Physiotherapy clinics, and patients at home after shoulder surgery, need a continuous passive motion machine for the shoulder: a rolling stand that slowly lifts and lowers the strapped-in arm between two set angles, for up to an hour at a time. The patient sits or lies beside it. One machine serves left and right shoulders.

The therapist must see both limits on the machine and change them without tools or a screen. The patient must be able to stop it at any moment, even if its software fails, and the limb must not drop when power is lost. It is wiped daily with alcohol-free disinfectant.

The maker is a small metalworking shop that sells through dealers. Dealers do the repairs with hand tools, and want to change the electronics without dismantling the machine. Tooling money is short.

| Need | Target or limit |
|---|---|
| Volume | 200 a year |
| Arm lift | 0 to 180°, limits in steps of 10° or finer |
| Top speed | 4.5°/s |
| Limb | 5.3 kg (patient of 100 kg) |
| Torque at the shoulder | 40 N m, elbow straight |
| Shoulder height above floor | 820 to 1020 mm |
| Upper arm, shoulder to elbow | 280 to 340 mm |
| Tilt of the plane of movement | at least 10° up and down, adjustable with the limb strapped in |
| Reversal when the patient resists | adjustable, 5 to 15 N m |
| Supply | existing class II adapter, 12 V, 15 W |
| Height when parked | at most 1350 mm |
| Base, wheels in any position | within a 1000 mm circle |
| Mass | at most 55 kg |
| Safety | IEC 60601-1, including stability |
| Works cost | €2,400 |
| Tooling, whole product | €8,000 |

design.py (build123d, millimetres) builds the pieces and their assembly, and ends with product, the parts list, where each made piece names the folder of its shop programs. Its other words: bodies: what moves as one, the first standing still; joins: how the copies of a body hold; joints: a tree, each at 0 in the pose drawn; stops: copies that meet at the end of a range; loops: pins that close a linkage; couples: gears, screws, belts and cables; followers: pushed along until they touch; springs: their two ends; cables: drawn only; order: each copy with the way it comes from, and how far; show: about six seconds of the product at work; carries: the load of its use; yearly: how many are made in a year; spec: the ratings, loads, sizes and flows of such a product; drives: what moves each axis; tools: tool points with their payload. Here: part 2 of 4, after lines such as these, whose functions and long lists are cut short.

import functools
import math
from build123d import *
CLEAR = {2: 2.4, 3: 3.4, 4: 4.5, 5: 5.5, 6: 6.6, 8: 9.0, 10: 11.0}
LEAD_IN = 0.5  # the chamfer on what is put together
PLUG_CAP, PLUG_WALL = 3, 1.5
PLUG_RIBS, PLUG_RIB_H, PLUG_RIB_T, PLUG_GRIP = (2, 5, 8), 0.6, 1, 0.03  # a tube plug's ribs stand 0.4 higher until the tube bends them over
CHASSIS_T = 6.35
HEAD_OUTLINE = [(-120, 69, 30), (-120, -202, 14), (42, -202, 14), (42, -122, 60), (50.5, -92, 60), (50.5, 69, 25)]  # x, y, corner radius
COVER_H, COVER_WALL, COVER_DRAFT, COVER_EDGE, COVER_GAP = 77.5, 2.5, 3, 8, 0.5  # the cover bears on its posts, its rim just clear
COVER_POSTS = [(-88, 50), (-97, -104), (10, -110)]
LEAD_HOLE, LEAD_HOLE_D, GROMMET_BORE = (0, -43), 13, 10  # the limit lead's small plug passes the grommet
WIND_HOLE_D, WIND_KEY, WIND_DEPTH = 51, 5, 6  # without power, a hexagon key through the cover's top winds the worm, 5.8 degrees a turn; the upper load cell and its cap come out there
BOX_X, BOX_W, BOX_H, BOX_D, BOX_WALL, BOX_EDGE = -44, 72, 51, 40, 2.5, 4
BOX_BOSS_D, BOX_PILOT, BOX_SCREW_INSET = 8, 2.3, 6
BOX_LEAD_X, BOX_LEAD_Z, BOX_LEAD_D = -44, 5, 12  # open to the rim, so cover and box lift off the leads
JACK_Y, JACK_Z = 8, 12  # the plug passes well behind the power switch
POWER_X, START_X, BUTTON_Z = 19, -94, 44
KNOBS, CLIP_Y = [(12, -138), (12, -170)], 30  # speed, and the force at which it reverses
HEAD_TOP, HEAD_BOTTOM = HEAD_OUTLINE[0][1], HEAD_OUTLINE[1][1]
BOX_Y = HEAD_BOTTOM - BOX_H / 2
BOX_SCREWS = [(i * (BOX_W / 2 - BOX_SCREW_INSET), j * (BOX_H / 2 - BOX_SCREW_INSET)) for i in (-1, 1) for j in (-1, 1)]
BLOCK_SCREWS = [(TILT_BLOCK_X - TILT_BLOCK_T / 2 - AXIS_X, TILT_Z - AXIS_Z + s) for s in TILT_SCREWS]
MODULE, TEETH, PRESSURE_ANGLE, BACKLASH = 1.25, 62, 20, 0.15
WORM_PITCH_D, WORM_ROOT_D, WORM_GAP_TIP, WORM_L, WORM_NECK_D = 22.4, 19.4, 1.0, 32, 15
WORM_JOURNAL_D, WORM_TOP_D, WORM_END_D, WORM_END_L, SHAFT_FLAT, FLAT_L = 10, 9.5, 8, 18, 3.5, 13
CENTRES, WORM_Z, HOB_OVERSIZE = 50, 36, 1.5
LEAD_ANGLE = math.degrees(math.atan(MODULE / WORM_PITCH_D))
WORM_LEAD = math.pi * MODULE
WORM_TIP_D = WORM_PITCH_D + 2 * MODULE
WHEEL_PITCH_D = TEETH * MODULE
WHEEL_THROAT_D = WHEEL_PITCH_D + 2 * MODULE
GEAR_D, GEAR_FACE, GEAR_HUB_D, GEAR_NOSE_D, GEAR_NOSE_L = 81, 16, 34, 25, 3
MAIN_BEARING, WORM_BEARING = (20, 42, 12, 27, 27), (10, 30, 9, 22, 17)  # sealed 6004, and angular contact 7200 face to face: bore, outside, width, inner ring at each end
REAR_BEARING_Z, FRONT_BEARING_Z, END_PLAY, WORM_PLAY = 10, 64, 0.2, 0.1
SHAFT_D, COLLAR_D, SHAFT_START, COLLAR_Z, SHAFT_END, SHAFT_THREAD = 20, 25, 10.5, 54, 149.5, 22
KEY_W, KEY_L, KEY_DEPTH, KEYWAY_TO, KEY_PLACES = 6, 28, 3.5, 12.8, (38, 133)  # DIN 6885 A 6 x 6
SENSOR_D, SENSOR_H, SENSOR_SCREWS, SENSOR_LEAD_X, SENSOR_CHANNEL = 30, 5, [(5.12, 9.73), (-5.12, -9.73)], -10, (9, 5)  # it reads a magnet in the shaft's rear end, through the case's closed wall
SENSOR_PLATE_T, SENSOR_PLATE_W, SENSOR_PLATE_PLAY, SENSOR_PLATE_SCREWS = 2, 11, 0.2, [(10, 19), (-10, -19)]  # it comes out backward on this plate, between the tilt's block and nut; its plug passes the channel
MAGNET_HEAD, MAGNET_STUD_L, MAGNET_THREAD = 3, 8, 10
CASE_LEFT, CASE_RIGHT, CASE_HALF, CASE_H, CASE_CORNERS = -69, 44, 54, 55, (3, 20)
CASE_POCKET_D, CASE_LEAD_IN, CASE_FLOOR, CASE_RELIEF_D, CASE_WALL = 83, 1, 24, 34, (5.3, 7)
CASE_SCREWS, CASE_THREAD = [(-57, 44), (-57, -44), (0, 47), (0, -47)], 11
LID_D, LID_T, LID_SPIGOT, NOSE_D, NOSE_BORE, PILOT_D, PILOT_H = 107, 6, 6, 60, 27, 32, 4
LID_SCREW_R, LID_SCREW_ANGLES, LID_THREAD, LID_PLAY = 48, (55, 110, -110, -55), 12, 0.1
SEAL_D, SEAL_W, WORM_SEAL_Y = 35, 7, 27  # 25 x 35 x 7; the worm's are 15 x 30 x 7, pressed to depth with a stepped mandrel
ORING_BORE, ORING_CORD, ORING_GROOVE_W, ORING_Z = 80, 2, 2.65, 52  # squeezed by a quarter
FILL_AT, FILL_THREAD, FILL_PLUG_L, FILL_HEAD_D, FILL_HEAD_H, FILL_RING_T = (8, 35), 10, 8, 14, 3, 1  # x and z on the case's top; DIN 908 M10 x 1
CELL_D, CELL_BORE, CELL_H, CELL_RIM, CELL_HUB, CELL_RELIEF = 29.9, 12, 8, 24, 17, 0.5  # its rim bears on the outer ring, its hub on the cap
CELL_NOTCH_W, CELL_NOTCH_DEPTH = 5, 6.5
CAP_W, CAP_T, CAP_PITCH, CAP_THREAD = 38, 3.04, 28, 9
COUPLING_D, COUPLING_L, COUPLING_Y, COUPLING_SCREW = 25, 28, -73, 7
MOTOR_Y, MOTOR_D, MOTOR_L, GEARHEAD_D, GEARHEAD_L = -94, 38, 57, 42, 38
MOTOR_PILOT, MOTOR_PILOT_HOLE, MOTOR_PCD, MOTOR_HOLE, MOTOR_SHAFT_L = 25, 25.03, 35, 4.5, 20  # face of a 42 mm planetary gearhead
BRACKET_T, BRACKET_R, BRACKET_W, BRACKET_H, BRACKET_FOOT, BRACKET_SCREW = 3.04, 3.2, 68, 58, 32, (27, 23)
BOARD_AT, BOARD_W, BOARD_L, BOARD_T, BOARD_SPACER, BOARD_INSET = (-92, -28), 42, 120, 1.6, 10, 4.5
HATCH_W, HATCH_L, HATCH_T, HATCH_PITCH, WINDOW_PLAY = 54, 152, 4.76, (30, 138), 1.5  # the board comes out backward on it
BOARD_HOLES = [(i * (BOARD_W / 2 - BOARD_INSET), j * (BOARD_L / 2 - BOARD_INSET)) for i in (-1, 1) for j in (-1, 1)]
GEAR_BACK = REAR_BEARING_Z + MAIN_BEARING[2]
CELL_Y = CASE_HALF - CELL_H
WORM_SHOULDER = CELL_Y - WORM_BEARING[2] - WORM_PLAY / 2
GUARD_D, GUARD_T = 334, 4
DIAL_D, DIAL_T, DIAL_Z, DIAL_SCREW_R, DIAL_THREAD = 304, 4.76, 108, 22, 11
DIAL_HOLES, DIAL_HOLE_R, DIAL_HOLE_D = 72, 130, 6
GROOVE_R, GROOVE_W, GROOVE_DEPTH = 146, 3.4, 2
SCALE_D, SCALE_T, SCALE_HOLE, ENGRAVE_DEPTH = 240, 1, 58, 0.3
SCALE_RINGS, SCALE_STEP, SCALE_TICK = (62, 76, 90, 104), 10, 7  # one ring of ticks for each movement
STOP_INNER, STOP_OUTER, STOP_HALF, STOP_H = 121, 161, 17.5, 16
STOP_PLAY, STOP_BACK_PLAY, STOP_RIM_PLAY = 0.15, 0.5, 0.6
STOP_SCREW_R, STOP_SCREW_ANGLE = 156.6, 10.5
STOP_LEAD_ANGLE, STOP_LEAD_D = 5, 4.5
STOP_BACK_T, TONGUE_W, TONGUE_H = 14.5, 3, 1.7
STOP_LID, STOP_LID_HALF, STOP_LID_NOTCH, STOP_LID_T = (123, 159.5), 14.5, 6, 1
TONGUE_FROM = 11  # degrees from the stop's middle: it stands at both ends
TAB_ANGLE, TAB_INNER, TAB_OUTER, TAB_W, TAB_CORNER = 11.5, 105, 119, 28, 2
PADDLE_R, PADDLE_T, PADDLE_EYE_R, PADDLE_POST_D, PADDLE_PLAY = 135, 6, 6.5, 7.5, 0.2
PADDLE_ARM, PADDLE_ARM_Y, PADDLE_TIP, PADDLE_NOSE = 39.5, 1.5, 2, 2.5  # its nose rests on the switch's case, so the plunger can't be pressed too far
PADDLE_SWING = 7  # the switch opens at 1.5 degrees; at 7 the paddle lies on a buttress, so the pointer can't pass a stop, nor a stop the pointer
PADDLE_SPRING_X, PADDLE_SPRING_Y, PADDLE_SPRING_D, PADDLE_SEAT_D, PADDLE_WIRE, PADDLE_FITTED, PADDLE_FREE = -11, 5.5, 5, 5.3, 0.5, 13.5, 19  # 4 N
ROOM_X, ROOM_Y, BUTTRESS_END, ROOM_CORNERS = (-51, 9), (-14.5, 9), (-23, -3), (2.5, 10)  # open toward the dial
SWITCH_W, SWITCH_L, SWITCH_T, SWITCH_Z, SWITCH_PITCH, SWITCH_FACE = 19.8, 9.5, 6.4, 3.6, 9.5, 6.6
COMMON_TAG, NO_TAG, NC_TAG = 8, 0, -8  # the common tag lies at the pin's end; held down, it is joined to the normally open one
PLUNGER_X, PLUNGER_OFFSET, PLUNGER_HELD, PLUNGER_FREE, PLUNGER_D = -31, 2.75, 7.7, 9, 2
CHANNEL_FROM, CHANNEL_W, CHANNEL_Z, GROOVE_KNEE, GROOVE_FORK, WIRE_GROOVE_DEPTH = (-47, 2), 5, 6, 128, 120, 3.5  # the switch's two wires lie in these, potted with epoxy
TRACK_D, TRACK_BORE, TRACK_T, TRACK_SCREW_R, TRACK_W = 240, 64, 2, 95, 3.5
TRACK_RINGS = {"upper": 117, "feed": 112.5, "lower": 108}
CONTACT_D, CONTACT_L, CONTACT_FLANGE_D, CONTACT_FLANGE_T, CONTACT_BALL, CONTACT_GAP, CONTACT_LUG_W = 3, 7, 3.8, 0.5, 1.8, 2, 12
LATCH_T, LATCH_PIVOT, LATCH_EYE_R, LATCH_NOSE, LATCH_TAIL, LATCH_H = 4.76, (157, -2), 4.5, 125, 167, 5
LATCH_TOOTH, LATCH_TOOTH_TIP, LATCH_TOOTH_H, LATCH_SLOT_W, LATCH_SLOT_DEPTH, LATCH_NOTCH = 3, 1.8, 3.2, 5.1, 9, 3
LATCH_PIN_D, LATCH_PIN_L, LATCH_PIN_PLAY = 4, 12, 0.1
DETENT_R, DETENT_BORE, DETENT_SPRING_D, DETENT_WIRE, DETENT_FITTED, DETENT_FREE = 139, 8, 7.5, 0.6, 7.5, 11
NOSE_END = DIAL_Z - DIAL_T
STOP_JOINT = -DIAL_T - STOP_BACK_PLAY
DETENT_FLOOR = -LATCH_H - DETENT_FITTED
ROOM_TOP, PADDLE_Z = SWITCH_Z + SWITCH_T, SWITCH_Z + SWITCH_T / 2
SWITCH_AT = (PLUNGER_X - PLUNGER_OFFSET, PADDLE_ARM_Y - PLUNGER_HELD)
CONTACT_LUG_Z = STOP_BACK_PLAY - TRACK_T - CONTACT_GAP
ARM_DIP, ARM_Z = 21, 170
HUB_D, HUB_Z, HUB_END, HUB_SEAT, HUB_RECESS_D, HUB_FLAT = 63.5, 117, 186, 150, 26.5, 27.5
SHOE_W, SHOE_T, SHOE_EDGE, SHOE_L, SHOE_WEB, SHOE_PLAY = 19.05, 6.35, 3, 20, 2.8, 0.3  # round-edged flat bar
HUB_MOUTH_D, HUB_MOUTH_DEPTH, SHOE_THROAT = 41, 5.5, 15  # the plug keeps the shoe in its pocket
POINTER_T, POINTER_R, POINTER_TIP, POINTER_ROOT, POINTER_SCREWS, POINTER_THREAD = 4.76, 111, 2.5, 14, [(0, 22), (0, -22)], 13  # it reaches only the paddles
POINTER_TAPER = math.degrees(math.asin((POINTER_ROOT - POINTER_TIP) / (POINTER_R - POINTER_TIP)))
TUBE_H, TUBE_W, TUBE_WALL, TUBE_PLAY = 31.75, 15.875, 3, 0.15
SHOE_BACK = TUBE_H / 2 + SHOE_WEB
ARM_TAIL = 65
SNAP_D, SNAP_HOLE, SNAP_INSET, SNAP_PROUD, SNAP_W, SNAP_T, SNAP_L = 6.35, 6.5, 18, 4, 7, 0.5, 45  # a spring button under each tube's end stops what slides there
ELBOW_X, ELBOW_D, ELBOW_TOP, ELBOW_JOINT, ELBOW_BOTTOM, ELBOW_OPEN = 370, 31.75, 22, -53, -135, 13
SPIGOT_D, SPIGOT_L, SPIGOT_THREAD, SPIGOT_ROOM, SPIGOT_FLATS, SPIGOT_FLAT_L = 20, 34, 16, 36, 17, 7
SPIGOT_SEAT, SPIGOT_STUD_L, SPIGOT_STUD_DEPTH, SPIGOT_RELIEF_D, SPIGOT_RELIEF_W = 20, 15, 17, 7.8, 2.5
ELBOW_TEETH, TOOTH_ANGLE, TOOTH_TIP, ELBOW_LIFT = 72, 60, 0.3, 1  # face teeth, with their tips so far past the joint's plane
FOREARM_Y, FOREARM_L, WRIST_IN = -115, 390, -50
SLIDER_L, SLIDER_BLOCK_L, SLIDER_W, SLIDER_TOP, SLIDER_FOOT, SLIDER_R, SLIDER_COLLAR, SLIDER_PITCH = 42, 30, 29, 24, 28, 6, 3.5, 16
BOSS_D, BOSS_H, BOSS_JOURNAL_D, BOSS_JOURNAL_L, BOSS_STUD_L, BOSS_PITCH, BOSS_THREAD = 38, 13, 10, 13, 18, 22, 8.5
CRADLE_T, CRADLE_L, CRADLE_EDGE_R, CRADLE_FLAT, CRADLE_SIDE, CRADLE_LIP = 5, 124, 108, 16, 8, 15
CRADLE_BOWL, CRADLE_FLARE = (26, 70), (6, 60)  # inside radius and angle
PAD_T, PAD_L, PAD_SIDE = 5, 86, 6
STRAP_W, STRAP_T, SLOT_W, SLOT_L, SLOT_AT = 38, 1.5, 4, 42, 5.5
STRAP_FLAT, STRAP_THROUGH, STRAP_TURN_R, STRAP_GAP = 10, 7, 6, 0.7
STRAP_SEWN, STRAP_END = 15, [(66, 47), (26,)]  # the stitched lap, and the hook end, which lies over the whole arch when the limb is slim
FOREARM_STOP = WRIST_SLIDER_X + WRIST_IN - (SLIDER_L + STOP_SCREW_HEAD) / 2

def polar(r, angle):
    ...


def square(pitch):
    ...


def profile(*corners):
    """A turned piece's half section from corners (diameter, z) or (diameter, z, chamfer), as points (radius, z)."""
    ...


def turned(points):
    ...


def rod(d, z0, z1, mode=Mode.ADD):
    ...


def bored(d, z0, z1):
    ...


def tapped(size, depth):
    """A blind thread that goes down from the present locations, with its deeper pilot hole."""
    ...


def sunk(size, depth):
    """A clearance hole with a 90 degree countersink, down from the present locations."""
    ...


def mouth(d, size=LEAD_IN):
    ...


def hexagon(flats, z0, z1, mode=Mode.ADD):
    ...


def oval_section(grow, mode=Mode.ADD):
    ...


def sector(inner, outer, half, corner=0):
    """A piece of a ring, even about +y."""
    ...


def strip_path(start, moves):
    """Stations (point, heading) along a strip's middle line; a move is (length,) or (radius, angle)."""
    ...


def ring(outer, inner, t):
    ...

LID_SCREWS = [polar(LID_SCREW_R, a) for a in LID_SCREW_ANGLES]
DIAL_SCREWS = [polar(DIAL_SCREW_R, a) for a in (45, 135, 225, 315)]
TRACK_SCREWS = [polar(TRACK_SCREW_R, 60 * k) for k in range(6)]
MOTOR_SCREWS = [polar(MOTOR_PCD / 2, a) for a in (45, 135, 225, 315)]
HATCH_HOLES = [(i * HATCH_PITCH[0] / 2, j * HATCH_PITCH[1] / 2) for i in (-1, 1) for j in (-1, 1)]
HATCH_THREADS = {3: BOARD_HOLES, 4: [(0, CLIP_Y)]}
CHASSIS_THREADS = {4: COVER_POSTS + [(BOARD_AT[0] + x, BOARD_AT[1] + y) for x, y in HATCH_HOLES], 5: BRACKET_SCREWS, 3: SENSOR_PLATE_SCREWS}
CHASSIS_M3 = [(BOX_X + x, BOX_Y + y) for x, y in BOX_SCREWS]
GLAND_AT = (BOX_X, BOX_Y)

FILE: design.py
FILLER = Pos(FILL_AT[0], CASE_HALF, FILL_AT[1]) * Rot(-90, 0, 0)
SEAL_Z = FRONT_BEARING_Z + MAIN_BEARING[2] + 1
LID_SPIGOT_D, ORING_GROOVE = CASE_POCKET_D - LID_PLAY, (ORING_Z - ORING_GROOVE_W / 2, ORING_Z + ORING_GROOVE_W / 2)
LID_PROFILE = profile((MAIN_BEARING[1], CASE_H - LID_SPIGOT, 1), (LID_SPIGOT_D, CASE_H - LID_SPIGOT, LEAD_IN), (LID_SPIGOT_D, ORING_GROOVE[0]), (ORING_BORE, ORING_GROOVE[0]),
                      (ORING_BORE, ORING_GROOVE[1]), (LID_SPIGOT_D, ORING_GROOVE[1]), (LID_SPIGOT_D, CASE_H), (LID_D, CASE_H, LEAD_IN),
                      (LID_D, CASE_H + LID_T, LEAD_IN), (NOSE_D, CASE_H + LID_T), (NOSE_D, NOSE_END, LEAD_IN), (PILOT_D - 0.1, NOSE_END),
                      (PILOT_D - 0.1, NOSE_END + PILOT_H, LEAD_IN), (NOSE_BORE, NOSE_END + PILOT_H, LEAD_IN), (NOSE_BORE, SEAL_Z + SEAL_W),
                      (SEAL_D, SEAL_Z + SEAL_W), (SEAL_D, SEAL_Z - 1 + END_PLAY, LEAD_IN), (MAIN_BEARING[1], SEAL_Z - 1 + END_PLAY))
GEAR_PROFILE = profile((SHAFT_D, GEAR_BACK, LEAD_IN), (GEAR_NOSE_D, GEAR_BACK), (GEAR_NOSE_D, GEAR_BACK + GEAR_NOSE_L), (GEAR_HUB_D, GEAR_BACK + GEAR_NOSE_L, LEAD_IN),
                       (GEAR_HUB_D, WORM_Z - GEAR_FACE / 2), (GEAR_D, WORM_Z - GEAR_FACE / 2), (GEAR_D, WORM_Z + GEAR_FACE / 2),
                       (GEAR_HUB_D, WORM_Z + GEAR_FACE / 2), (GEAR_HUB_D, COLLAR_Z, LEAD_IN), (SHAFT_D, COLLAR_Z, LEAD_IN))
SPACER_PROFILE = profile((SHAFT_D + 0.05, SEAL_Z - 1, LEAD_IN), (COLLAR_D, SEAL_Z - 1, LEAD_IN), (COLLAR_D, HUB_Z, LEAD_IN), (SHAFT_D + 0.05, HUB_Z, LEAD_IN))
WORM_BOTTOM, WORM_TOP, WORM_RUN_OUT = -CASE_HALF - WORM_END_L, CASE_HALF + 3, (WORM_L + WORM_TIP_D - WORM_NECK_D) / 2
WORM_PROFILE = profile((0, WORM_BOTTOM), (WORM_END_D, WORM_BOTTOM, LEAD_IN), (WORM_END_D, -CELL_Y - 1), (WORM_JOURNAL_D, -CELL_Y - 1, LEAD_IN), (WORM_JOURNAL_D, -WORM_SHOULDER),
                       (WORM_NECK_D, -WORM_SHOULDER, 0.75), (WORM_NECK_D, -WORM_RUN_OUT), (WORM_TIP_D, -WORM_L / 2), (WORM_TIP_D, WORM_L / 2), (WORM_NECK_D, WORM_RUN_OUT),
                       (WORM_NECK_D, WORM_SHOULDER, 0.75), (WORM_JOURNAL_D, WORM_SHOULDER), (WORM_JOURNAL_D, CELL_Y + 0.5), (WORM_TOP_D, CELL_Y + 1), (WORM_TOP_D, WORM_TOP, LEAD_IN), (0, WORM_TOP))


def shaft_profile(stock=0.0):
    seat = SHAFT_D + 2 * stock
    return profile((0, SHAFT_START), (seat, SHAFT_START, LEAD_IN + stock), (seat, COLLAR_Z), (COLLAR_D, COLLAR_Z), (COLLAR_D, FRONT_BEARING_Z),
                   (seat, FRONT_BEARING_Z), (seat, SHAFT_END, LEAD_IN + stock), (0, SHAFT_END))


def head_outline(inset=0.0):
    with BuildSketch() as outline:
        Polygon(*[(x, y) for x, y, _ in HEAD_OUTLINE], align=None)
        for x, y, radius in HEAD_OUTLINE:
            fillet(outline.vertices().sort_by_distance((x, y))[0], radius)
        if inset:
            offset(amount=-inset)
    return outline.sketch


def make_chassis():
    outline = head_outline()
    with BuildPart() as chassis:
        with BuildSketch():
            add(outline)
            with Locations((BOX_X, BOX_Y + BOX_EDGE)):
                RectangleRounded(BOX_W, BOX_H + 2 * BOX_EDGE, BOX_EDGE)
            with Locations(BOARD_AT):
                RectangleRounded(BOARD_W + 2 * WINDOW_PLAY, BOARD_L + 2 * WINDOW_PLAY, WINDOW_PLAY, mode=Mode.SUBTRACT)
        extrude(amount=-CHASSIS_T)
        with Locations(*BLOCK_SCREWS):
            sunk(6, CHASSIS_T)
        holes = [(CLEAR[6], CASE_SCREWS), (CLEAR[3], CHASSIS_M3), (10.2, KNOBS), (12, [GLAND_AT]), (SENSOR_D + 2 * SENSOR_PLATE_PLAY, [(0, 0)])]
        for d, places in holes + list(CHASSIS_THREADS.items()):
            with Locations(*places):
                bored(d, 0, -CHASSIS_T)
    return chassis.part


def make_board_hatch():
    with BuildPart() as hatch:
        with BuildSketch():
            RectangleRounded(HATCH_W, HATCH_L, 5)
        extrude(amount=-HATCH_T)
        for d, places in [(CLEAR[4], HATCH_HOLES), *HATCH_THREADS.items()]:
            with Locations(*places):
                bored(d, 0, -HATCH_T)
    return hatch.part


def make_gear_case():
    with BuildPart() as case:
        with BuildSketch() as outline:
            with Locations((CASE_LEFT, 0)):
                Rectangle(CASE_RIGHT - CASE_LEFT, 2 * CASE_HALF, align=(Align.MIN, Align.CENTER))
            for side, radius in zip((0, -1), CASE_CORNERS):
                fillet(outline.vertices().group_by(Axis.X)[side], radius)
        extrude(amount=CASE_H)
        bored(CASE_POCKET_D, CASE_FLOOR, CASE_H)
        bored(MAIN_BEARING[1], REAR_BEARING_Z, CASE_FLOOR)
        bored(CASE_RELIEF_D, CASE_WALL[1], REAR_BEARING_Z)
        bored(CASE_RELIEF_D, 0, CASE_WALL[0])  # the angle sensor's room
        for d, z, size in ((CASE_POCKET_D, CASE_H, CASE_LEAD_IN), (MAIN_BEARING[1], CASE_FLOOR, LEAD_IN)):
            with Locations((0, 0, z)):
                mouth(d, size)
        with Locations(FILLER):
            bored(FILL_THREAD, 0, CASE_POCKET_D / 4 - CASE_HALF)
        with Locations((SENSOR_LEAD_X, 0)):
            Box(SENSOR_CHANNEL[0], CASE_HALF, SENSOR_CHANNEL[1], align=(Align.CENTER, Align.MIN, Align.MIN), mode=Mode.SUBTRACT)
        with Locations(*[(x, y, CASE_H) for x, y in LID_SCREWS]):
            tapped(5, LID_THREAD)
        with Locations(*[Pos(x, y) * Rot(180, 0, 0) for x, y in CASE_SCREWS]):
            tapped(6, CASE_THREAD)
        with Locations(*[Pos(-CENTRES, way * CASE_HALF, WORM_Z) * Rot(-90 * way, 0, 0) for way in (1, -1)]):
            bored(WORM_BEARING[1], 0, -CASE_HALF)
            mouth(WORM_BEARING[1])
            Box(-CASE_LEFT - CENTRES, CELL_NOTCH_W, CELL_NOTCH_DEPTH, align=(Align.MAX, Align.CENTER, Align.MAX), mode=Mode.SUBTRACT)  # for the load cell's lead
            with Locations(*square(CAP_PITCH)):
                tapped(4, CAP_THREAD)
    return case.part


def make_gear_lid():
    with BuildPart() as lid:
        turned(LID_PROFILE)
        split(bisect_by=Plane.YZ.offset(CASE_RIGHT), keep=Keep.BOTTOM)
        with Locations(*LID_SCREWS):
            bored(CLEAR[5], CASE_H, CASE_H + LID_T)
        with Locations(*[(x, y, NOSE_END) for x, y in DIAL_SCREWS]):
            tapped(5, DIAL_THREAD)
    return lid.part


def make_worm_cap():
    with BuildPart() as cap:
        with BuildSketch():
            RectangleRounded(CAP_W, CAP_W, (CAP_W - CAP_PITCH) / 2)
            Circle(CELL_BORE / 2, mode=Mode.SUBTRACT)
            with Locations(*square(CAP_PITCH)):
                Circle(CLEAR[4] / 2, mode=Mode.SUBTRACT)
        extrude(amount=CAP_T)
    return cap.part


def make_load_cell():
    with BuildPart() as cell:
        turned(profile((CELL_BORE, CELL_RELIEF), (CELL_RIM, CELL_RELIEF), (CELL_RIM, 0), (CELL_D, 0, 0.3), (CELL_D, CELL_H - CELL_RELIEF, 0.3), (CELL_HUB, CELL_H - CELL_RELIEF),
                       (CELL_HUB, CELL_H), (CELL_BORE, CELL_H)))
    return cell.part


def make_fill_plug():
    with BuildPart() as plug:
        turned(profile((0, -FILL_PLUG_L), (FILL_THREAD, -FILL_PLUG_L, LEAD_IN), (FILL_THREAD, 0), (FILL_HEAD_D, 0), (FILL_HEAD_D, FILL_HEAD_H, LEAD_IN), (0, FILL_HEAD_H)))
        hexagon(5, FILL_HEAD_H - 5, FILL_HEAD_H, Mode.SUBTRACT)
    return plug.part


def make_worm():
    depth = (WORM_TIP_D - WORM_ROOT_D) / 2 + 0.2
    wide = WORM_GAP_TIP / 2 + depth * math.tan(math.radians(PRESSURE_ANGLE))
    root, turns = WORM_ROOT_D / 2, math.ceil((WORM_L / 2 + depth) / WORM_LEAD) + 1
    with BuildPart() as gap:
        with BuildLine() as helix:
            Helix(WORM_LEAD, WORM_LEAD, WORM_PITCH_D / 2)
        with BuildSketch(Plane.XZ):
            Polygon((root, -WORM_GAP_TIP / 2), (root + depth, -wide), (root + depth, wide), (root, WORM_GAP_TIP / 2), align=None)
        sweep(path=helix.line, is_frenet=True)
    with BuildPart() as worm:
        turned(WORM_PROFILE)
        for turn in range(-turns, turns):
            with Locations((0, 0, turn * WORM_LEAD)):
                add(gap.part, mode=Mode.SUBTRACT)
        with Locations((0, SHAFT_FLAT, WORM_BOTTOM)):
            Box(WORM_END_D, WORM_END_D, FLAT_L, align=(Align.CENTER, Align.MIN, Align.MIN), mode=Mode.SUBTRACT)
        hexagon(WIND_KEY, WORM_TOP - WIND_DEPTH, WORM_TOP, Mode.SUBTRACT)
    return worm.part


def tooth_gap():
    """One gap of the wheel, on +x: involute in the middle plane, and carried round the hob's slanted axis."""
    pitch, root, tip = WHEEL_PITCH_D / 2, WHEEL_PITCH_D / 2 - 1.2 * MODULE, GEAR_D / 2 + 0.3
    pressure = math.radians(PRESSURE_ANGLE)
    involute = lambda angle: math.tan(angle) - angle
    half = lambda r: math.degrees(math.pi / 2 / TEETH + BACKLASH / 2 / pitch - involute(pressure) + involute(math.acos(pitch * math.cos(pressure) / r)))
    hob = Axis((CENTRES + HOB_OVERSIZE, 0, 0), (0, 1, 0))
    with BuildSketch() as middle:
        with BuildLine():
            flanks = [ThreePointArc(*[polar(r, way * half(r)) for r in (root, pitch, tip)]) for way in (1, -1)]
            Line(flanks[0] @ 0, flanks[1] @ 0)
            Line(flanks[0] @ 1, flanks[1] @ 1)
        make_face()
    with BuildPart() as gap:
        revolve(middle.sketch.face().rotate(hob, -50), hob, 100)
    return gap.part


def make_worm_wheel():
    gap = Pos(0, 0, WORM_Z) * Rot(-LEAD_ANGLE, 0, 0) * tooth_gap()
    with BuildPart() as wheel:
        turned(GEAR_PROFILE)
        with Locations((0, 0, WORM_Z)):
            Torus(CENTRES, CENTRES - WHEEL_THROAT_D / 2, mode=Mode.SUBTRACT)
        with Locations((0, 0, GEAR_BACK)):
            Box(KEYWAY_TO, KEY_W, COLLAR_Z - GEAR_BACK, align=(Align.MIN, Align.CENTER, Align.MIN), mode=Mode.SUBTRACT)
        with PolarLocations(0, TEETH, ARM_DIP):
            add(gap, mode=Mode.SUBTRACT)
    return wheel.part


def make_output_shaft():
    with BuildPart() as shaft:
        turned(shaft_profile())
        with BuildSketch(Plane.YZ.offset(SHAFT_D / 2 - KEY_DEPTH)):
            with Locations(*[(0, z) for z in KEY_PLACES]):
                SlotOverall(KEY_L, KEY_W, rotation=90)
        extrude(amount=KEY_W, mode=Mode.SUBTRACT)
        with Locations((0, 0, SHAFT_END)):
            tapped(8, SHAFT_THREAD)
        with Locations(Pos(0, 0, SHAFT_START) * Rot(180, 0, 0)):
            tapped(6, MAGNET_THREAD)
    return shaft.part


def make_sensor_magnet():
    with BuildPart() as magnet:
        hexagon(10, 0, MAGNET_HEAD)
        rod(6, -MAGNET_STUD_L, 0)
    return magnet.part


def make_angle_sensor():
    with BuildPart() as sensor:
        turned(profile((0, 0), (SENSOR_D, 0), (SENSOR_D, SENSOR_H, LEAD_IN), (0, SENSOR_H)))
        with Locations(*SENSOR_SCREWS):
            bored(3, 0, SENSOR_H)
    return sensor.part


def make_sensor_plate():
    """Its round boss fills the hole in the chassis and carries the sensor; its bar lies on the chassis's back."""
    with BuildPart() as plate:
        rod(SENSOR_D, -CHASSIS_T, 0)
        with BuildSketch(Plane.XY.offset(-CHASSIS_T)):
            SlotCenterPoint((0, 0), SENSOR_PLATE_SCREWS[0], SENSOR_PLATE_W)
        extrude(amount=-SENSOR_PLATE_T)
        with Locations(*SENSOR_SCREWS, *SENSOR_PLATE_SCREWS):
            bored(CLEAR[3], 0, -CHASSIS_T - SENSOR_PLATE_T)
    return plate.part


def make_shaft_spacer():
    with BuildPart() as spacer:
        turned(SPACER_PROFILE)
    return spacer.part


def make_key():
    with BuildPart() as key:
        with BuildSketch(Plane.YZ):
            SlotOverall(KEY_L, KEY_W, rotation=90)
        extrude(amount=KEY_W)
    return key.part


def make_motor_bracket():
    with BuildPart() as bracket:
        with BuildSketch(Plane.YZ) as side:
            Polygon((-BRACKET_FOOT, 0), (BRACKET_T, 0), (BRACKET_T, BRACKET_H), (0, BRACKET_H), (0, BRACKET_T), (-BRACKET_FOOT, BRACKET_T), align=None)
            fillet(side.vertices().sort_by_distance((0, BRACKET_T))[0], BRACKET_R)
            fillet(side.vertices().sort_by_distance((BRACKET_T, 0))[0], BRACKET_R + BRACKET_T)
        extrude(amount=BRACKET_W / 2, both=True)
        with Locations(*[(way * BRACKET_SCREW[0], -BRACKET_SCREW[1]) for way in (1, -1)]):
            bored(CLEAR[5], 0, BRACKET_T)
        with Locations(Pos(0, 0, WORM_Z) * Rot(-90, 0, 0)):
            bored(MOTOR_PILOT_HOLE, 0, BRACKET_T)
            with Locations(*MOTOR_SCREWS):
                bored(MOTOR_HOLE, 0, BRACKET_T)
    return bracket.part


def make_gearmotor():
    with BuildPart() as motor:
        end = -GEARHEAD_L - MOTOR_L
        turned(profile((0, end - 3), (12, end - 3), (12, end), (MOTOR_D, end, 1.5), (MOTOR_D, -GEARHEAD_L), (GEARHEAD_D, -GEARHEAD_L), (GEARHEAD_D, 0, LEAD_IN), (MOTOR_PILOT, 0), (MOTOR_PILOT, 2), (0, 2)))
        bored(WORM_END_D + 0.05, -14, 2)
        with Locations(*MOTOR_SCREWS):
            bored(4, -8, 0)
        with Locations((13, 0, end - 2.5), (-13, 0, end - 2.5)):
            Box(0.6, 3, 5)
    return motor.part


def make_gearmotor_shaft():
    with BuildPart() as shaft:
        turned(profile((0, -14), (WORM_END_D, -14), (WORM_END_D, MOTOR_SHAFT_L, LEAD_IN), (0, MOTOR_SHAFT_L)))
        with Locations((0, SHAFT_FLAT, MOTOR_SHAFT_L)):
            Box(WORM_END_D, WORM_END_D, FLAT_L, align=(Align.CENTER, Align.MIN, Align.MAX), mode=Mode.SUBTRACT)
    return shaft.part


def make_coupling():
    with BuildPart() as coupling:
        rod(COUPLING_D, -COUPLING_L / 2, COUPLING_L / 2)
        chamfer(coupling.edges().filter_by(GeomType.CIRCLE), LEAD_IN)
        bored(WORM_END_D + 0.02, -COUPLING_L / 2, COUPLING_L / 2)
        with Locations(*[Pos(0, 0, way * COUPLING_SCREW) * Rot(-90, 0, 0) for way in (1, -1)]):
            bored(4, 0, COUPLING_D)
    return coupling.part


def make_control_board():
    with BuildPart() as board:
        with BuildSketch():
            Rectangle(BOARD_W, BOARD_L)
            with Locations(*BOARD_HOLES):
                Circle(1.6, mode=Mode.SUBTRACT)
        extrude(amount=BOARD_T)
    return board.part


def cover_form(inset, below=0.0):
    """The cover as a solid, or the room inside it; below: how far it goes on past the rim."""
    slope = math.tan(math.radians(COVER_DRAFT))
    levels = [Pos(0, 0, z) * head_outline(inset + z * slope) for z in (-below, COVER_H - inset)]
    with BuildPart() as form:
        loft(levels, ruled=True)
        fillet(form.faces().sort_by(Axis.Z)[-1].edges(), COVER_EDGE - inset)
    return form.part


def underside(x, z):
    """A place on the cover's lower wall, with z pointing out of it."""
    return Pos(x, HEAD_BOTTOM + z * math.tan(math.radians(COVER_DRAFT)), z) * Rot(90 - COVER_DRAFT, 0, 0)


WIND_HOLE = Pos(-CENTRES, HEAD_TOP - WORM_Z * math.tan(math.radians(COVER_DRAFT)), WORM_Z) * Rot(COVER_DRAFT - 90, 0, 0)
COVER_SIDE_HOLES = [(underside(POWER_X, BUTTON_Z), 12.2), (underside(START_X, BUTTON_Z), 12.2), (underside(BOX_LEAD_X, BOX_LEAD_Z), BOX_LEAD_D), (WIND_HOLE, WIND_HOLE_D)]
FRONT_HOLES = [(NOSE_D + 0.6, [(0, 0)]), (CLEAR[4], COVER_POSTS), (LEAD_HOLE_D, [LEAD_HOLE])]


def make_head_cover():
    outside, inside = cover_form(0, -COVER_GAP), cover_form(COVER_WALL, 1)
    with BuildPart() as cover:
        add(outside)
        add(inside, mode=Mode.SUBTRACT)
        for d, places in FRONT_HOLES:
            with Locations(*places):
                bored(d, COVER_H - 2 * COVER_WALL, COVER_H)
        for place, d in COVER_SIDE_HOLES:
            with Locations(place):
                bored(d, 1, -2 * COVER_WALL)
    return cover.part


def make_socket_box():
    with BuildPart() as box:
        with BuildSketch():
            RectangleRounded(BOX_W, BOX_H, BOX_EDGE)
        extrude(amount=BOX_D)
        fillet(box.faces().sort_by(Axis.Z)[-1].edges(), BOX_EDGE - 1)
        with BuildSketch():
            RectangleRounded(BOX_W - 2 * BOX_WALL, BOX_H - 2 * BOX_WALL, BOX_EDGE - BOX_WALL)
        extrude(amount=BOX_D - BOX_WALL, mode=Mode.SUBTRACT)
        with Locations(*BOX_SCREWS):
            with Locations((0, 0, (BOX_D - BOX_WALL) / 2)):
                Box(BOX_BOSS_D, BOX_BOSS_D, BOX_D - BOX_WALL)
            bored(BOX_PILOT, 0, 12)
        with Locations(Pos(0, JACK_Y, JACK_Z) * Rot(0, 90, 0)):
            bored(8.3, 0, BOX_W)
        with Locations(Pos(BOX_LEAD_X - BOX_X, 0, BOX_LEAD_Z) * Rot(-90, 0, 0)):
            bored(BOX_LEAD_D, 0, BOX_H)
    return box.part


def make_guard():
    with BuildPart() as guard:
        rod(GUARD_D, 0, GUARD_T)
        for d, places in FRONT_HOLES:
            with Locations(*places):
                bored(d, 0, GUARD_T)
    return guard.part


def make_dial():
    with BuildPart() as dial:
        with BuildSketch():
            Circle(DIAL_D / 2)
            Circle(PILOT_D / 2, mode=Mode.SUBTRACT)
            with PolarLocations(DIAL_HOLE_R, DIAL_HOLES):
                Circle(DIAL_HOLE_D / 2, mode=Mode.SUBTRACT)
            for d, places in ((CLEAR[5], DIAL_SCREWS), (3, TRACK_SCREWS)):
                with Locations(*places):
                    Circle(d / 2, mode=Mode.SUBTRACT)
        extrude(amount=-DIAL_T)
        with BuildSketch():
            Circle(GROOVE_R + GROOVE_W / 2)
            Circle(GROOVE_R - GROOVE_W / 2, mode=Mode.SUBTRACT)
        extrude(amount=-GROOVE_DEPTH, mode=Mode.SUBTRACT)
    return dial.part


def make_track_board():
    """Its copper side is up; it lies turned over on the dial's back."""
    with BuildPart() as board:
        rod(TRACK_D, 0, TRACK_T)
        bored(TRACK_BORE, 0, TRACK_T)
        with Locations(*TRACK_SCREWS):
            bored(3.2, 0, TRACK_T)
    return board.part


def make_scale():
    line = 0.2
    with BuildPart() as disc:
        rod(SCALE_D, 0, SCALE_T)
        bored(SCALE_HOLE, 0, SCALE_T)
        with BuildSketch(Plane.XY.offset(SCALE_T)):
            for radius in reversed(SCALE_RINGS):
                Circle(radius + line / 2)
                Circle(radius - line / 2, mode=Mode.SUBTRACT)
            for radius in SCALE_RINGS:
                with PolarLocations(radius + 1 + SCALE_TICK / 2, 360 // SCALE_STEP):
                    Rectangle(SCALE_TICK, line)
        extrude(amount=-ENGRAVE_DEPTH, mode=Mode.SUBTRACT)
    return disc.part


STOP_SCREWS = [polar(STOP_SCREW_R, 90 + way * STOP_SCREW_ANGLE) for way in (1, -1)]
STOP_LEADS = {hand: polar(STOP_SCREW_R, 90 + hand * STOP_LEAD_ANGLE) for hand in (1, -1)}
SWITCH_HOLES = [(way * SWITCH_PITCH / 2, 0) for way in (1, -1)]
SWITCH_SCREWS = [(SWITCH_AT[0] + x, SWITCH_AT[1]) for x, _ in SWITCH_HOLES]
WIRE_GROOVES = [[STOP_LEADS[hand], (STOP_LEADS[hand][0], GROOVE_KNEE), (0, GROOVE_FORK)] for hand in (1, -1)] + [[(0, GROOVE_FORK), (0, TRACK_RINGS["lower"])]]


def paddle_place(hand):
    """The paddle's pivot in its stop, at mid-thickness. Hand 1 meets the pointer on its clockwise side; for the other, paddle and switch are turned over."""
    return Rot(0, 0, -hand * TAB_ANGLE) * Pos(0, PADDLE_R, PADDLE_Z) * Rot(0, 90 - 90 * hand, 0)


def in_stop(hand, x, y):
    return tuple((paddle_place(hand) * Pos(x, y)).position)[:2]


def paddle_room():
    (left, right), (low, high), mouth_y = ROOM_X, ROOM_Y, TAB_INNER - PADDLE_R
    top, foot = [Vector(-TAB_W / 2, y).rotate(Axis.Z, -PADDLE_SWING) for y in (BUTTRESS_END[1] - 2, mouth_y)]
    with BuildSketch() as room:
        Polygon((right, mouth_y), (right, high), (left, high), (left, low), (BUTTRESS_END[0], low), (BUTTRESS_END[0], top.Y), top, foot, align=None)
        fillet(room.vertices().sort_by_distance((left, high))[0], ROOM_CORNERS[1])
        fillet([room.vertices().sort_by_distance(at)[0] for at in ((right, high), (left, low), (BUTTRESS_END[0], low))], ROOM_CORNERS[0])
        Circle(PADDLE_POST_D / 2, mode=Mode.SUBTRACT)
    return room.sketch


def stop_body(hand):
    """A range stop's front half, z = 0 on the dial's face."""
    pivot, room = paddle_place(hand), paddle_room()
    block = sector(STOP_INNER, STOP_OUTER, STOP_HALF)
    rim = sector(DIAL_D / 2 + STOP_RIM_PLAY, STOP_OUTER, STOP_HALF)
    tongue = sector(GROOVE_R - TONGUE_W / 2, GROOVE_R + TONGUE_W / 2, (STOP_HALF - TONGUE_FROM) / 2)
    with BuildPart() as stop:
        extrude(Pos(0, 0, STOP_PLAY) * block, STOP_H - STOP_PLAY, dir=(0, 0, 1))
        extrude(Pos(0, 0, STOP_JOINT) * rim, STOP_PLAY - STOP_JOINT, dir=(0, 0, 1))
        for way in (1, -1):
            extrude(Pos(0, 0, -TONGUE_H) * Rot(0, 0, way * (STOP_HALF + TONGUE_FROM) / 2) * tongue, TONGUE_H + STOP_PLAY, dir=(0, 0, 1))
        extrude(Pos(0, 0, -PADDLE_Z) * pivot * room, ROOM_TOP, dir=(0, 0, 1), mode=Mode.SUBTRACT)
        with Locations(in_stop(hand, 0, 0)):  # the paddle's post ends level with the switch
            bored(PADDLE_POST_D + 1, 0, SWITCH_Z)
            bored(3, 0, STOP_H)
        with Locations(pivot * Pos(PADDLE_SPRING_X, PADDLE_SPRING_Y) * Rot(-90, 0, 0)):
            bored(PADDLE_SEAT_D, 0, PADDLE_FITTED)
        with BuildSketch(Plane.XY.offset(CHANNEL_Z)):  # the wires' way under the lid
            start = Vector(in_stop(hand, *CHANNEL_FROM))
            SlotCenterPoint((start + Vector(STOP_LEADS[hand])) / 2, start, CHANNEL_W)
        extrude(amount=STOP_H, mode=Mode.SUBTRACT)
        with Locations((0, LATCH_PIVOT[0], STOP_JOINT)):
            Box(LATCH_SLOT_W, 3 * LATCH_EYE_R, LATCH_NOTCH, align=(Align.CENTER, Align.CENTER, Align.MIN), mode=Mode.SUBTRACT)
        with Locations(*STOP_SCREWS):
            bored(CLEAR[4], STOP_JOINT, STOP_H)
        with Locations(STOP_LEADS[hand]):
            bored(STOP_LEAD_D, STOP_JOINT, STOP_H)
        with Locations(*[in_stop(hand, *at) for at in SWITCH_SCREWS]):
            bored(2, 0, STOP_H)
    return stop.part


def make_upper_stop():
    return stop_body(1)


def make_lower_stop():
    return stop_body(-1)

def make_stop_paddle():
    half, low, shoulder = TAB_W / 2, TAB_INNER - PADDLE_R, TAB_OUTER - PADDLE_R
    seat, rest = [PADDLE_SPRING_X + way * PADDLE_SEAT_D / 2 for way in (1, -1)], SWITCH_AT[1] + SWITCH_FACE
    with BuildPart() as paddle:
        with BuildSketch() as plan:
            Polygon((-half, low), (half, low), (half, shoulder), (PADDLE_EYE_R, shoulder), (PADDLE_EYE_R, 0), (0, PADDLE_EYE_R),
                    (seat[0], PADDLE_EYE_R), (seat[0], PADDLE_SPRING_Y), (seat[1], PADDLE_SPRING_Y), (seat[1], PADDLE_EYE_R), (seat[1] - 2, PADDLE_EYE_R),
                    (-PADDLE_ARM, PADDLE_ARM_Y + PADDLE_TIP), (-PADDLE_ARM, rest), (PADDLE_NOSE - PADDLE_ARM, rest), (PADDLE_NOSE - PADDLE_ARM, PADDLE_ARM_Y), (-half, PADDLE_ARM_Y), align=None)
            fillet([plan.vertices().sort_by_distance(at)[0] for at in ((-half, low), (half, low), (half, shoulder), (PADDLE_EYE_R, shoulder), (-half, PADDLE_ARM_Y))], TAB_CORNER)
            Circle(PADDLE_EYE_R)
            Circle((PADDLE_POST_D + PADDLE_PLAY) / 2, mode=Mode.SUBTRACT)
        extrude(amount=PADDLE_T / 2, both=True)
    return paddle.part


def make_paddle_spring():
    return ring(PADDLE_SPRING_D, PADDLE_SPRING_D - 2 * PADDLE_WIRE, PADDLE_FITTED)


def make_stop_back():
    block = sector(STOP_INNER, STOP_OUTER, STOP_HALF)
    with BuildSketch() as plan:
        add(block)
        SlotCenterPoint((0, STOP_INNER), (0, TRACK_RINGS["lower"] + 1), CONTACT_LUG_W)
        fillet(plan.vertices().sort_by_distance((0, STOP_INNER))[:2], 5)
    with BuildPart() as back:
        extrude(plan.sketch, STOP_BACK_T, dir=(0, 0, -1))
        bored(2 * STOP_INNER, 0, CONTACT_LUG_Z)  # the contacts' lug passes behind the track board
        with Locations(*[(0, r) for r in TRACK_RINGS.values()]):
            bored(CONTACT_D, 0, -STOP_BACK_T)
        with BuildSketch(Plane.XY.offset(-STOP_BACK_T)):
            for groove in WIRE_GROOVES:
                for a, b in zip(groove, groove[1:]):
                    SlotCenterPoint((Vector(a) + Vector(b)) / 2, a, CHANNEL_W)
        extrude(amount=WIRE_GROOVE_DEPTH, mode=Mode.SUBTRACT)
        with BuildSketch():
            SlotCenterPoint((0, STOP_OUTER), (0, LATCH_NOSE - 0.5), LATCH_SLOT_W)
        extrude(amount=-LATCH_SLOT_DEPTH, mode=Mode.SUBTRACT)
        with BuildSketch():  # the front half's rim shuts the latch's pin in this groove
            with Locations((0, LATCH_PIVOT[0])):
                SlotCenterToCenter(LATCH_PIN_L - 1, LATCH_PIN_D + LATCH_PIN_PLAY)
        extrude(amount=-LATCH_PIN_D, mode=Mode.SUBTRACT)
        with Locations((0, DETENT_R)):
            bored(DETENT_BORE, 0, DETENT_FLOOR)
        with Locations(*STOP_LEADS.values()):
            bored(STOP_LEAD_D, 0, -STOP_BACK_T)
        with Locations(*STOP_SCREWS):
            bored(4, 0, -STOP_BACK_T)
    return back.part


def make_stop_latch():
    """Flat: x is the radius on the dial, and y the height over the joint face. Its shoulders rest on the dial's back."""
    root, tip, shoulder = LATCH_TOOTH / 2, LATCH_TOOTH_TIP / 2, DIAL_HOLE_R + DIAL_HOLE_D
    with BuildPart() as latch:
        with BuildSketch() as side:
            Polygon((LATCH_NOSE, -LATCH_H), (LATCH_TAIL, -LATCH_H), (LATCH_TAIL, 0), (shoulder + 1, 0), (shoulder, STOP_BACK_PLAY), (DIAL_HOLE_R + root, STOP_BACK_PLAY),
                    (DIAL_HOLE_R + tip, LATCH_TOOTH_H), (DIAL_HOLE_R - tip, LATCH_TOOTH_H), (DIAL_HOLE_R - root, STOP_BACK_PLAY), (LATCH_NOSE, STOP_BACK_PLAY), align=None)
            fillet(side.vertices().group_by(Axis.X)[-1], 2)
            with Locations(LATCH_PIVOT):
                Circle(LATCH_EYE_R)
                Circle((LATCH_PIN_D + LATCH_PIN_PLAY) / 2, mode=Mode.SUBTRACT)
        extrude(amount=LATCH_T / 2, both=True)
    return latch.part


def make_stop_lid():
    plate = sector(*STOP_LID, STOP_LID_HALF, 1)
    with BuildPart() as lid:
        with BuildSketch():
            add(plate)
            with Locations(*STOP_SCREWS):
                Circle(STOP_LID_NOTCH, mode=Mode.SUBTRACT)
        extrude(amount=STOP_LID_T)
    return lid.part


def make_detent_spring():
    return ring(DETENT_SPRING_D, DETENT_SPRING_D - 2 * DETENT_WIRE, DETENT_FITTED)


def make_limit_switch():
    """Its origin lies between the holes, at mid-thickness; the pin points to +y."""
    with BuildPart() as switch:
        with BuildSketch():
            with Locations((0, SWITCH_FACE)):
                Rectangle(SWITCH_W, SWITCH_L, align=(Align.CENTER, Align.MAX))
            with Locations(*SWITCH_HOLES):
                Circle(1.15, mode=Mode.SUBTRACT)
        extrude(amount=SWITCH_T / 2, both=True)
        with Locations(*[(x, SWITCH_FACE - SWITCH_L - 1.5) for x in (NC_TAG, NO_TAG, COMMON_TAG)]):
            Box(0.6, 3, 3)
        with Locations(Pos(PLUNGER_OFFSET, SWITCH_FACE) * Rot(-90, 0, 0)):
            bored(PLUNGER_D + 0.1, 0, -4)
    return switch.part


def make_switch_plunger():
    with BuildPart() as plunger:
        with Locations(Pos(PLUNGER_OFFSET, PLUNGER_HELD) * Rot(-90, 0, 0)):
            rod(PLUNGER_D, 0, -4.5)
        fillet(plunger.faces().sort_by(Axis.Y)[-1].edges(), 0.4 * PLUNGER_D)
    return plunger.part


def make_contact_barrel():
    with BuildPart() as barrel:
        turned(profile((0, -CONTACT_L - 2.5), (1, -CONTACT_L - 2.5), (1, -CONTACT_L), (CONTACT_D - 0.05, -CONTACT_L, 0.3), (CONTACT_D - 0.05, 0), (CONTACT_FLANGE_D, 0), (CONTACT_FLANGE_D, CONTACT_FLANGE_T),
                       (CONTACT_BALL + 0.05, CONTACT_FLANGE_T), (CONTACT_BALL + 0.05, -3), (0, -3)))
    return barrel.part


def make_contact_ball():
    with BuildPart() as ball:
        rod(CONTACT_BALL, -2.5, CONTACT_GAP - CONTACT_BALL / 2)
        with Locations((0, 0, CONTACT_GAP - CONTACT_BALL / 2)):
            Sphere(CONTACT_BALL / 2)
    return ball.part


def make_power_switch():
    with BuildPart() as switch:
        turned(profile((0, -16), (12, -16), (12, 0), (16, 0), (16, 2.5, 1), (11, 2.5), (11, 5, 1), (0, 5)))
        with Locations((3, 0, -18), (-3, 0, -18)):
            Box(0.6, 2.8, 4)
    return switch.part


def make_supply_jack():
    with BuildPart() as jack:
        turned(profile((0, -13), (6.5, -13), (6.5, -8), (8, -8), (8, 0), (10, 0), (10, 2), (5.6, 2), (5.6, -7), (2, -7), (2, 1), (0, 1)))
    return jack.part


def make_potentiometer():
    with BuildPart() as pot:
        rod(17, -9, 0)
        rod(10, 0, 12)
        bored(6.05, 0, 12)
        with Locations(*[(x, 11, -4) for x in (-5, 0, 5)]):
            Box(1.5, 8, 0.6)
    return pot.part


def make_potentiometer_shaft():
    with BuildPart() as shaft:
        turned(profile((0, 0), (6, 0), (6, 25, LEAD_IN), (0, 25)))
    return shaft.part


def make_speed_knob():
    with BuildPart() as knob:
        turned(profile((0, 25), (6, 25), (6, 13), (24, 13), (24, 16), (19, 17), (17, 29, 1.5), (0, 29)))
    return knob.part


def make_gland():
    with BuildPart() as gland:
        turned(profile((4, -8), (12, -8), (12, 5.5), (16.7, 5.5), (16.7, 17), (12, 22), (4, 22)))
        hexagon(15, 0, 3.5)
        bored(4, 0, 3.5)
    return gland.part


def make_grommet():
    with BuildPart() as grommet:
        low, high, flange = -COVER_WALL, GUARD_T, LEAD_HOLE_D + 3
        turned(profile((GROMMET_BORE, low - 1), (flange, low - 1), (flange, low), (LEAD_HOLE_D, low), (LEAD_HOLE_D, high), (flange, high), (flange, high + 1), (GROMMET_BORE, high + 1)))
    return grommet.part


def make_winding_plug():
    with BuildPart() as plug:
        turned(profile((WIND_HOLE_D - 5, -COVER_WALL - 2), (WIND_HOLE_D - 1, -COVER_WALL - 2), (WIND_HOLE_D + 2, -COVER_WALL), (WIND_HOLE_D, -COVER_WALL), (WIND_HOLE_D, 0), (WIND_HOLE_D + 4, 0),
                       (WIND_HOLE_D + 4, 1.5, 1), (0, 1.5), (0, 0), (WIND_HOLE_D - 5, 0)))
    return plug.part


HAND_SWITCH_D, CLIP_STANDOFF = 22, 15
HAND_KEY_D, HAND_KEY_SEAT, HAND_KEY_H, HAND_KEY_HEIGHTS = 9, 9, 3.5, (25, 12, -1)  # start, up and down, under the stop button
HAND_KEYS = [Pos(0, HAND_KEY_SEAT, z) * Rot(-90, 0, 0) for z in HAND_KEY_HEIGHTS]


def make_hand_switch():
    with BuildPart() as grip:
        turned(profile((0, -62), (7, -62), (9, -48), (HAND_SWITCH_D - 4, -45), (HAND_SWITCH_D, -20), (HAND_SWITCH_D, 36, 2), (0, 36)))
        with Locations(*HAND_KEYS):
            bored(HAND_KEY_D + 0.2, 0, HAND_KEY_H)
    return grip.part


def make_hand_switch_key():
    with BuildPart() as key:
        turned(profile((0, 0), (HAND_KEY_D, 0), (HAND_KEY_D, HAND_KEY_H, LEAD_IN), (0, HAND_KEY_H)))
    return key.part


def make_hand_switch_button():
    with BuildPart() as button:
        turned(profile((0, 36), (13, 36), (13, 42, 1.5), (0, 42)))
    return button.part


def make_switch_clip():
    with BuildPart() as clip:
        with BuildSketch(Plane.XZ):
            with Locations((0, CLIP_STANDOFF)):
                Circle(HAND_SWITCH_D / 2 + 0.8)
            Rectangle(11.6, 6, align=(Align.CENTER, Align.MIN))
            with Locations((0, CLIP_STANDOFF)):
                Circle(HAND_SWITCH_D / 2, mode=Mode.SUBTRACT)
                Rectangle(18, HAND_SWITCH_D, align=(Align.CENTER, Align.MIN), mode=Mode.SUBTRACT)
            with Locations((0, 0.8)):
                Rectangle(10, 6, align=(Align.CENTER, Align.MIN), mode=Mode.SUBTRACT)
        extrude(amount=6, both=True)
        bored(CLEAR[4], 0, 0.8)
    return clip.part


def make_cover_post():
    with BuildPart() as post:
        hexagon(8, 0, COVER_H - COVER_WALL)
        rod(4, -6, 0)
        bored(4, COVER_H - COVER_WALL, COVER_H - COVER_WALL - 12)
    return post.part


# ================================================================ arm
HUB_PROFILE = profile((SHAFT_D + 0.02, HUB_Z, LEAD_IN), (HUB_D - 0.5, HUB_Z, LEAD_IN), (HUB_D - 0.5, HUB_END, 2), (HUB_MOUTH_D, HUB_END, LEAD_IN), (HUB_MOUTH_D, HUB_END - HUB_MOUTH_DEPTH),
                      (HUB_RECESS_D, HUB_END - HUB_MOUTH_DEPTH), (HUB_RECESS_D, HUB_SEAT), (SHAFT_D + 0.02, HUB_SEAT))
SHOE_POCKET_Y, SHOE_POCKET_L, SHOE_POCKET_W, SHOE_FLOOR = SHOE_BACK - SHOE_T / 2, SHOE_W - SHOE_T, SHOE_T + 2 * SHOE_PLAY, ARM_Z - SHOE_L / 2 - SHOE_PLAY
ELBOW_SLEEVE_PROFILE = profile((SPIGOT_D, ELBOW_JOINT - TOOTH_TIP, LEAD_IN), (ELBOW_D, ELBOW_JOINT - TOOTH_TIP, LEAD_IN), (ELBOW_D, ELBOW_TOP, 1), (CLEAR[6], ELBOW_TOP),
                               (CLEAR[6], ELBOW_JOINT + SPIGOT_ROOM), (SPIGOT_D, ELBOW_JOINT + SPIGOT_ROOM))
SPIGOT_ROOT, SPIGOT_TOP = ELBOW_JOINT - SPIGOT_SEAT, ELBOW_JOINT + SPIGOT_L
ELBOW_POST_PROFILE = profile((0, ELBOW_BOTTOM), (ELBOW_D, ELBOW_BOTTOM, 1), (ELBOW_D, ELBOW_JOINT + TOOTH_TIP, LEAD_IN), (SPIGOT_D, ELBOW_JOINT + TOOTH_TIP, LEAD_IN),
                             (SPIGOT_D, SPIGOT_ROOT), (0, SPIGOT_ROOT))
ELBOW_PIN_PROFILE = profile((0, SPIGOT_ROOT - SPIGOT_STUD_L), (10, SPIGOT_ROOT - SPIGOT_STUD_L, 1), (10, SPIGOT_ROOT - SPIGOT_RELIEF_W), (SPIGOT_RELIEF_D, SPIGOT_ROOT - SPIGOT_RELIEF_W),
                            (SPIGOT_RELIEF_D, SPIGOT_ROOT), (SPIGOT_D - 0.08, SPIGOT_ROOT, LEAD_IN), (SPIGOT_D - 0.08, SPIGOT_TOP, 1), (0, SPIGOT_TOP))
TOOTH_SLOPE = math.tan(math.pi / 2 / ELBOW_TEETH) / math.tan(math.radians(TOOTH_ANGLE / 2))  # how the teeth's roots sink with the radius
BOSS_END = -BOSS_JOURNAL_L - BOSS_STUD_L
BOSS_PROFILE = profile((0, BOSS_END), (8, BOSS_END, 1), (8, -BOSS_JOURNAL_L), (BOSS_JOURNAL_D, -BOSS_JOURNAL_L, LEAD_IN), (BOSS_JOURNAL_D, 0), (BOSS_D, 0, LEAD_IN), (BOSS_D, BOSS_H, LEAD_IN), (0, BOSS_H))
BOSS_SCREWS = [(way * BOSS_PITCH / 2, 0) for way in (1, -1)]
SLIDER_SCREWS = [way * SLIDER_PITCH / 2 for way in (1, -1)]
CRADLE_MOVES = [(CRADLE_FLAT,), (CRADLE_BOWL[0] + CRADLE_T / 2, CRADLE_BOWL[1]), (CRADLE_SIDE,), (CRADLE_FLARE[0] + CRADLE_T / 2, -CRADLE_FLARE[1]), (CRADLE_LIP,)]
PAD_MOVES = [(CRADLE_FLAT,), (CRADLE_BOWL[0] - PAD_T / 2, CRADLE_BOWL[1]), (PAD_SIDE,)]
LIP_START, LIP_SLOPE = strip_path((0, CRADLE_T / 2), CRADLE_MOVES)[-2]
SLOT_PLACE = LIP_START + Vector(*polar(SLOT_AT, LIP_SLOPE))
STRAP_ENTRY = SLOT_PLACE + Vector(*polar(STRAP_THROUGH / 2, LIP_SLOPE + 90))
STRAP_ARCH_R = (STRAP_ENTRY.X - STRAP_FLAT) / math.cos(math.radians(LIP_SLOPE))
STRAP_TOP = STRAP_ENTRY.Y + STRAP_ARCH_R * (1 - math.sin(math.radians(LIP_SLOPE)))


def strap_moves(sewn):
    """Half the strap from its crown: down through the slot, round the lip, and back onto the arch."""
    moves = [(STRAP_FLAT,), (STRAP_ARCH_R, LIP_SLOPE - 90), (STRAP_THROUGH,)]
    at, heading = strip_path((0, STRAP_TOP), moves)[-1]
    back, lap = Vector(STRAP_FLAT, STRAP_TOP - STRAP_ARCH_R) - at - Vector(*polar(STRAP_TURN_R, heading + 90)), STRAP_ARCH_R + STRAP_T + STRAP_GAP
    rise = math.degrees(math.atan2(back.Y, back.X) - math.asin((lap - STRAP_TURN_R) / back.length)) % 360
    moves += [(STRAP_TURN_R, rise - heading), (math.sqrt(back.length**2 - (lap - STRAP_TURN_R) ** 2),)]
    return moves + ([(lap, math.degrees(STRAP_SEWN / lap))] if sewn else [(lap, 180 - rise), (2 * STRAP_FLAT,), *STRAP_END])


def move_length(move):
    return move[0] * math.radians(abs(move[1])) if len(move) > 1 else move[0]


def make_arm_hub():
    with BuildPart() as hub:
        turned(HUB_PROFILE)
        with Locations((0, 0, HUB_Z)):
            Box(KEYWAY_TO, KEY_W, HUB_SEAT - HUB_Z, align=(Align.MIN, Align.CENTER, Align.MIN), mode=Mode.SUBTRACT)
        with BuildSketch(Plane.YZ.shift_origin((0, 0, ARM_Z))):
            oval_section(TUBE_PLAY)
        extrude(amount=HUB_D, both=True, mode=Mode.SUBTRACT)
        with BuildSketch(Plane.XY.offset(SHOE_FLOOR)):
            with Locations((0, SHOE_POCKET_Y)):
                SlotCenterToCenter(SHOE_POCKET_L, SHOE_POCKET_W)
                Rectangle(SHOE_THROAT, SHOE_POCKET_Y, align=(Align.CENTER, Align.MAX))  # open to the screw's recess
        extrude(amount=HUB_END - SHOE_FLOOR, mode=Mode.SUBTRACT)
        with Locations((0, HUB_FLAT, HUB_SEAT)):
            Box(HUB_D, HUB_D, HUB_D, align=(Align.CENTER, Align.MIN, Align.MIN), mode=Mode.SUBTRACT)
        with Locations(Pos(0, 0, ARM_Z) * Rot(-90, 0, 0)):
            bored(6, 0, HUB_D)
        with Locations(*[Pos(x, y, HUB_Z) * Rot(180, 0, 0) for x, y in POINTER_SCREWS]):
            tapped(5, POINTER_THREAD)
    return hub.part


def make_hub_shoe():
    with BuildPart() as shoe:
        with BuildSketch():
            with Locations((0, SHOE_POCKET_Y)):
                RectangleRounded(SHOE_W, SHOE_T, SHOE_EDGE)
        extrude(amount=SHOE_L / 2, both=True)
        with BuildSketch(Plane.YZ):
            oval_section(0)
        extrude(amount=SHOE_W, both=True, mode=Mode.SUBTRACT)
    return shoe.part


def make_pointer():
    tip = Vector(POINTER_R - POINTER_TIP, 0)
    flank = [Vector(*polar(POINTER_ROOT, 90 - POINTER_TAPER)), tip + Vector(*polar(POINTER_TIP, 90 - POINTER_TAPER))]
    with BuildPart() as pointer:
        with BuildSketch():
            Circle(HUB_D / 2 + 1)
            Polygon(*[(p.X, -p.Y) for p in flank], *[(p.X, p.Y) for p in reversed(flank)], align=None)
            with Locations(tip):
                Circle(POINTER_TIP)
            Circle(COLLAR_D / 2 + 0.2, mode=Mode.SUBTRACT)
        extrude(amount=-POINTER_T)
        with Locations(*[Pos(x, y, -POINTER_T) * Rot(180, 0, 0) for x, y in POINTER_SCREWS]):
            sunk(5, POINTER_T)
    return pointer.part


def oval_tube(length):
    """A flat oval tube along +x, coped at the origin to the elbow, whose axis is y."""
    with BuildSketch(Plane.YZ) as section:
        oval_section(0)
        oval_section(-TUBE_WALL, Mode.SUBTRACT)
    extrude(section.sketch, length)
    Cylinder(ELBOW_D / 2, 2 * TUBE_H, rotation=(90, 0, 0), mode=Mode.SUBTRACT)
    with Locations(Pos(length - SNAP_INSET, 0) * Rot(90, 0, 0)):
        bored(SNAP_HOLE, 0, TUBE_H)


def make_arm_tube():
    with BuildPart() as tube:
        oval_tube(ELBOW_X + ARM_TAIL)
    return tube.part


def make_forearm_tube():
    with BuildPart() as tube:
        oval_tube(FOREARM_L)
        with Locations((FOREARM_STOP, 0)):
            bored(3, 0, -TUBE_W)  # a stop screw on the outer side keeps the two cradles apart
    return tube.part


def make_tube_plug():
    with BuildPart() as plug:
        with BuildSketch(Plane.YZ):
            oval_section(0)
        extrude(amount=PLUG_CAP)
        fillet(plug.faces().sort_by(Axis.X)[-1].edges(), 1.5)
        with BuildSketch(Plane.YZ):
            oval_section(-TUBE_WALL - PLUG_RIB_H)
            oval_section(-TUBE_WALL - PLUG_RIB_H - PLUG_WALL, Mode.SUBTRACT)
        extrude(amount=-11)
        for depth in PLUG_RIBS:
            with BuildSketch(Plane.YZ.offset(-depth)):
                oval_section(PLUG_GRIP - TUBE_WALL)
                oval_section(-TUBE_WALL - PLUG_RIB_H - PLUG_WALL, Mode.SUBTRACT)
            extrude(amount=-PLUG_RIB_T)
    return plug.part
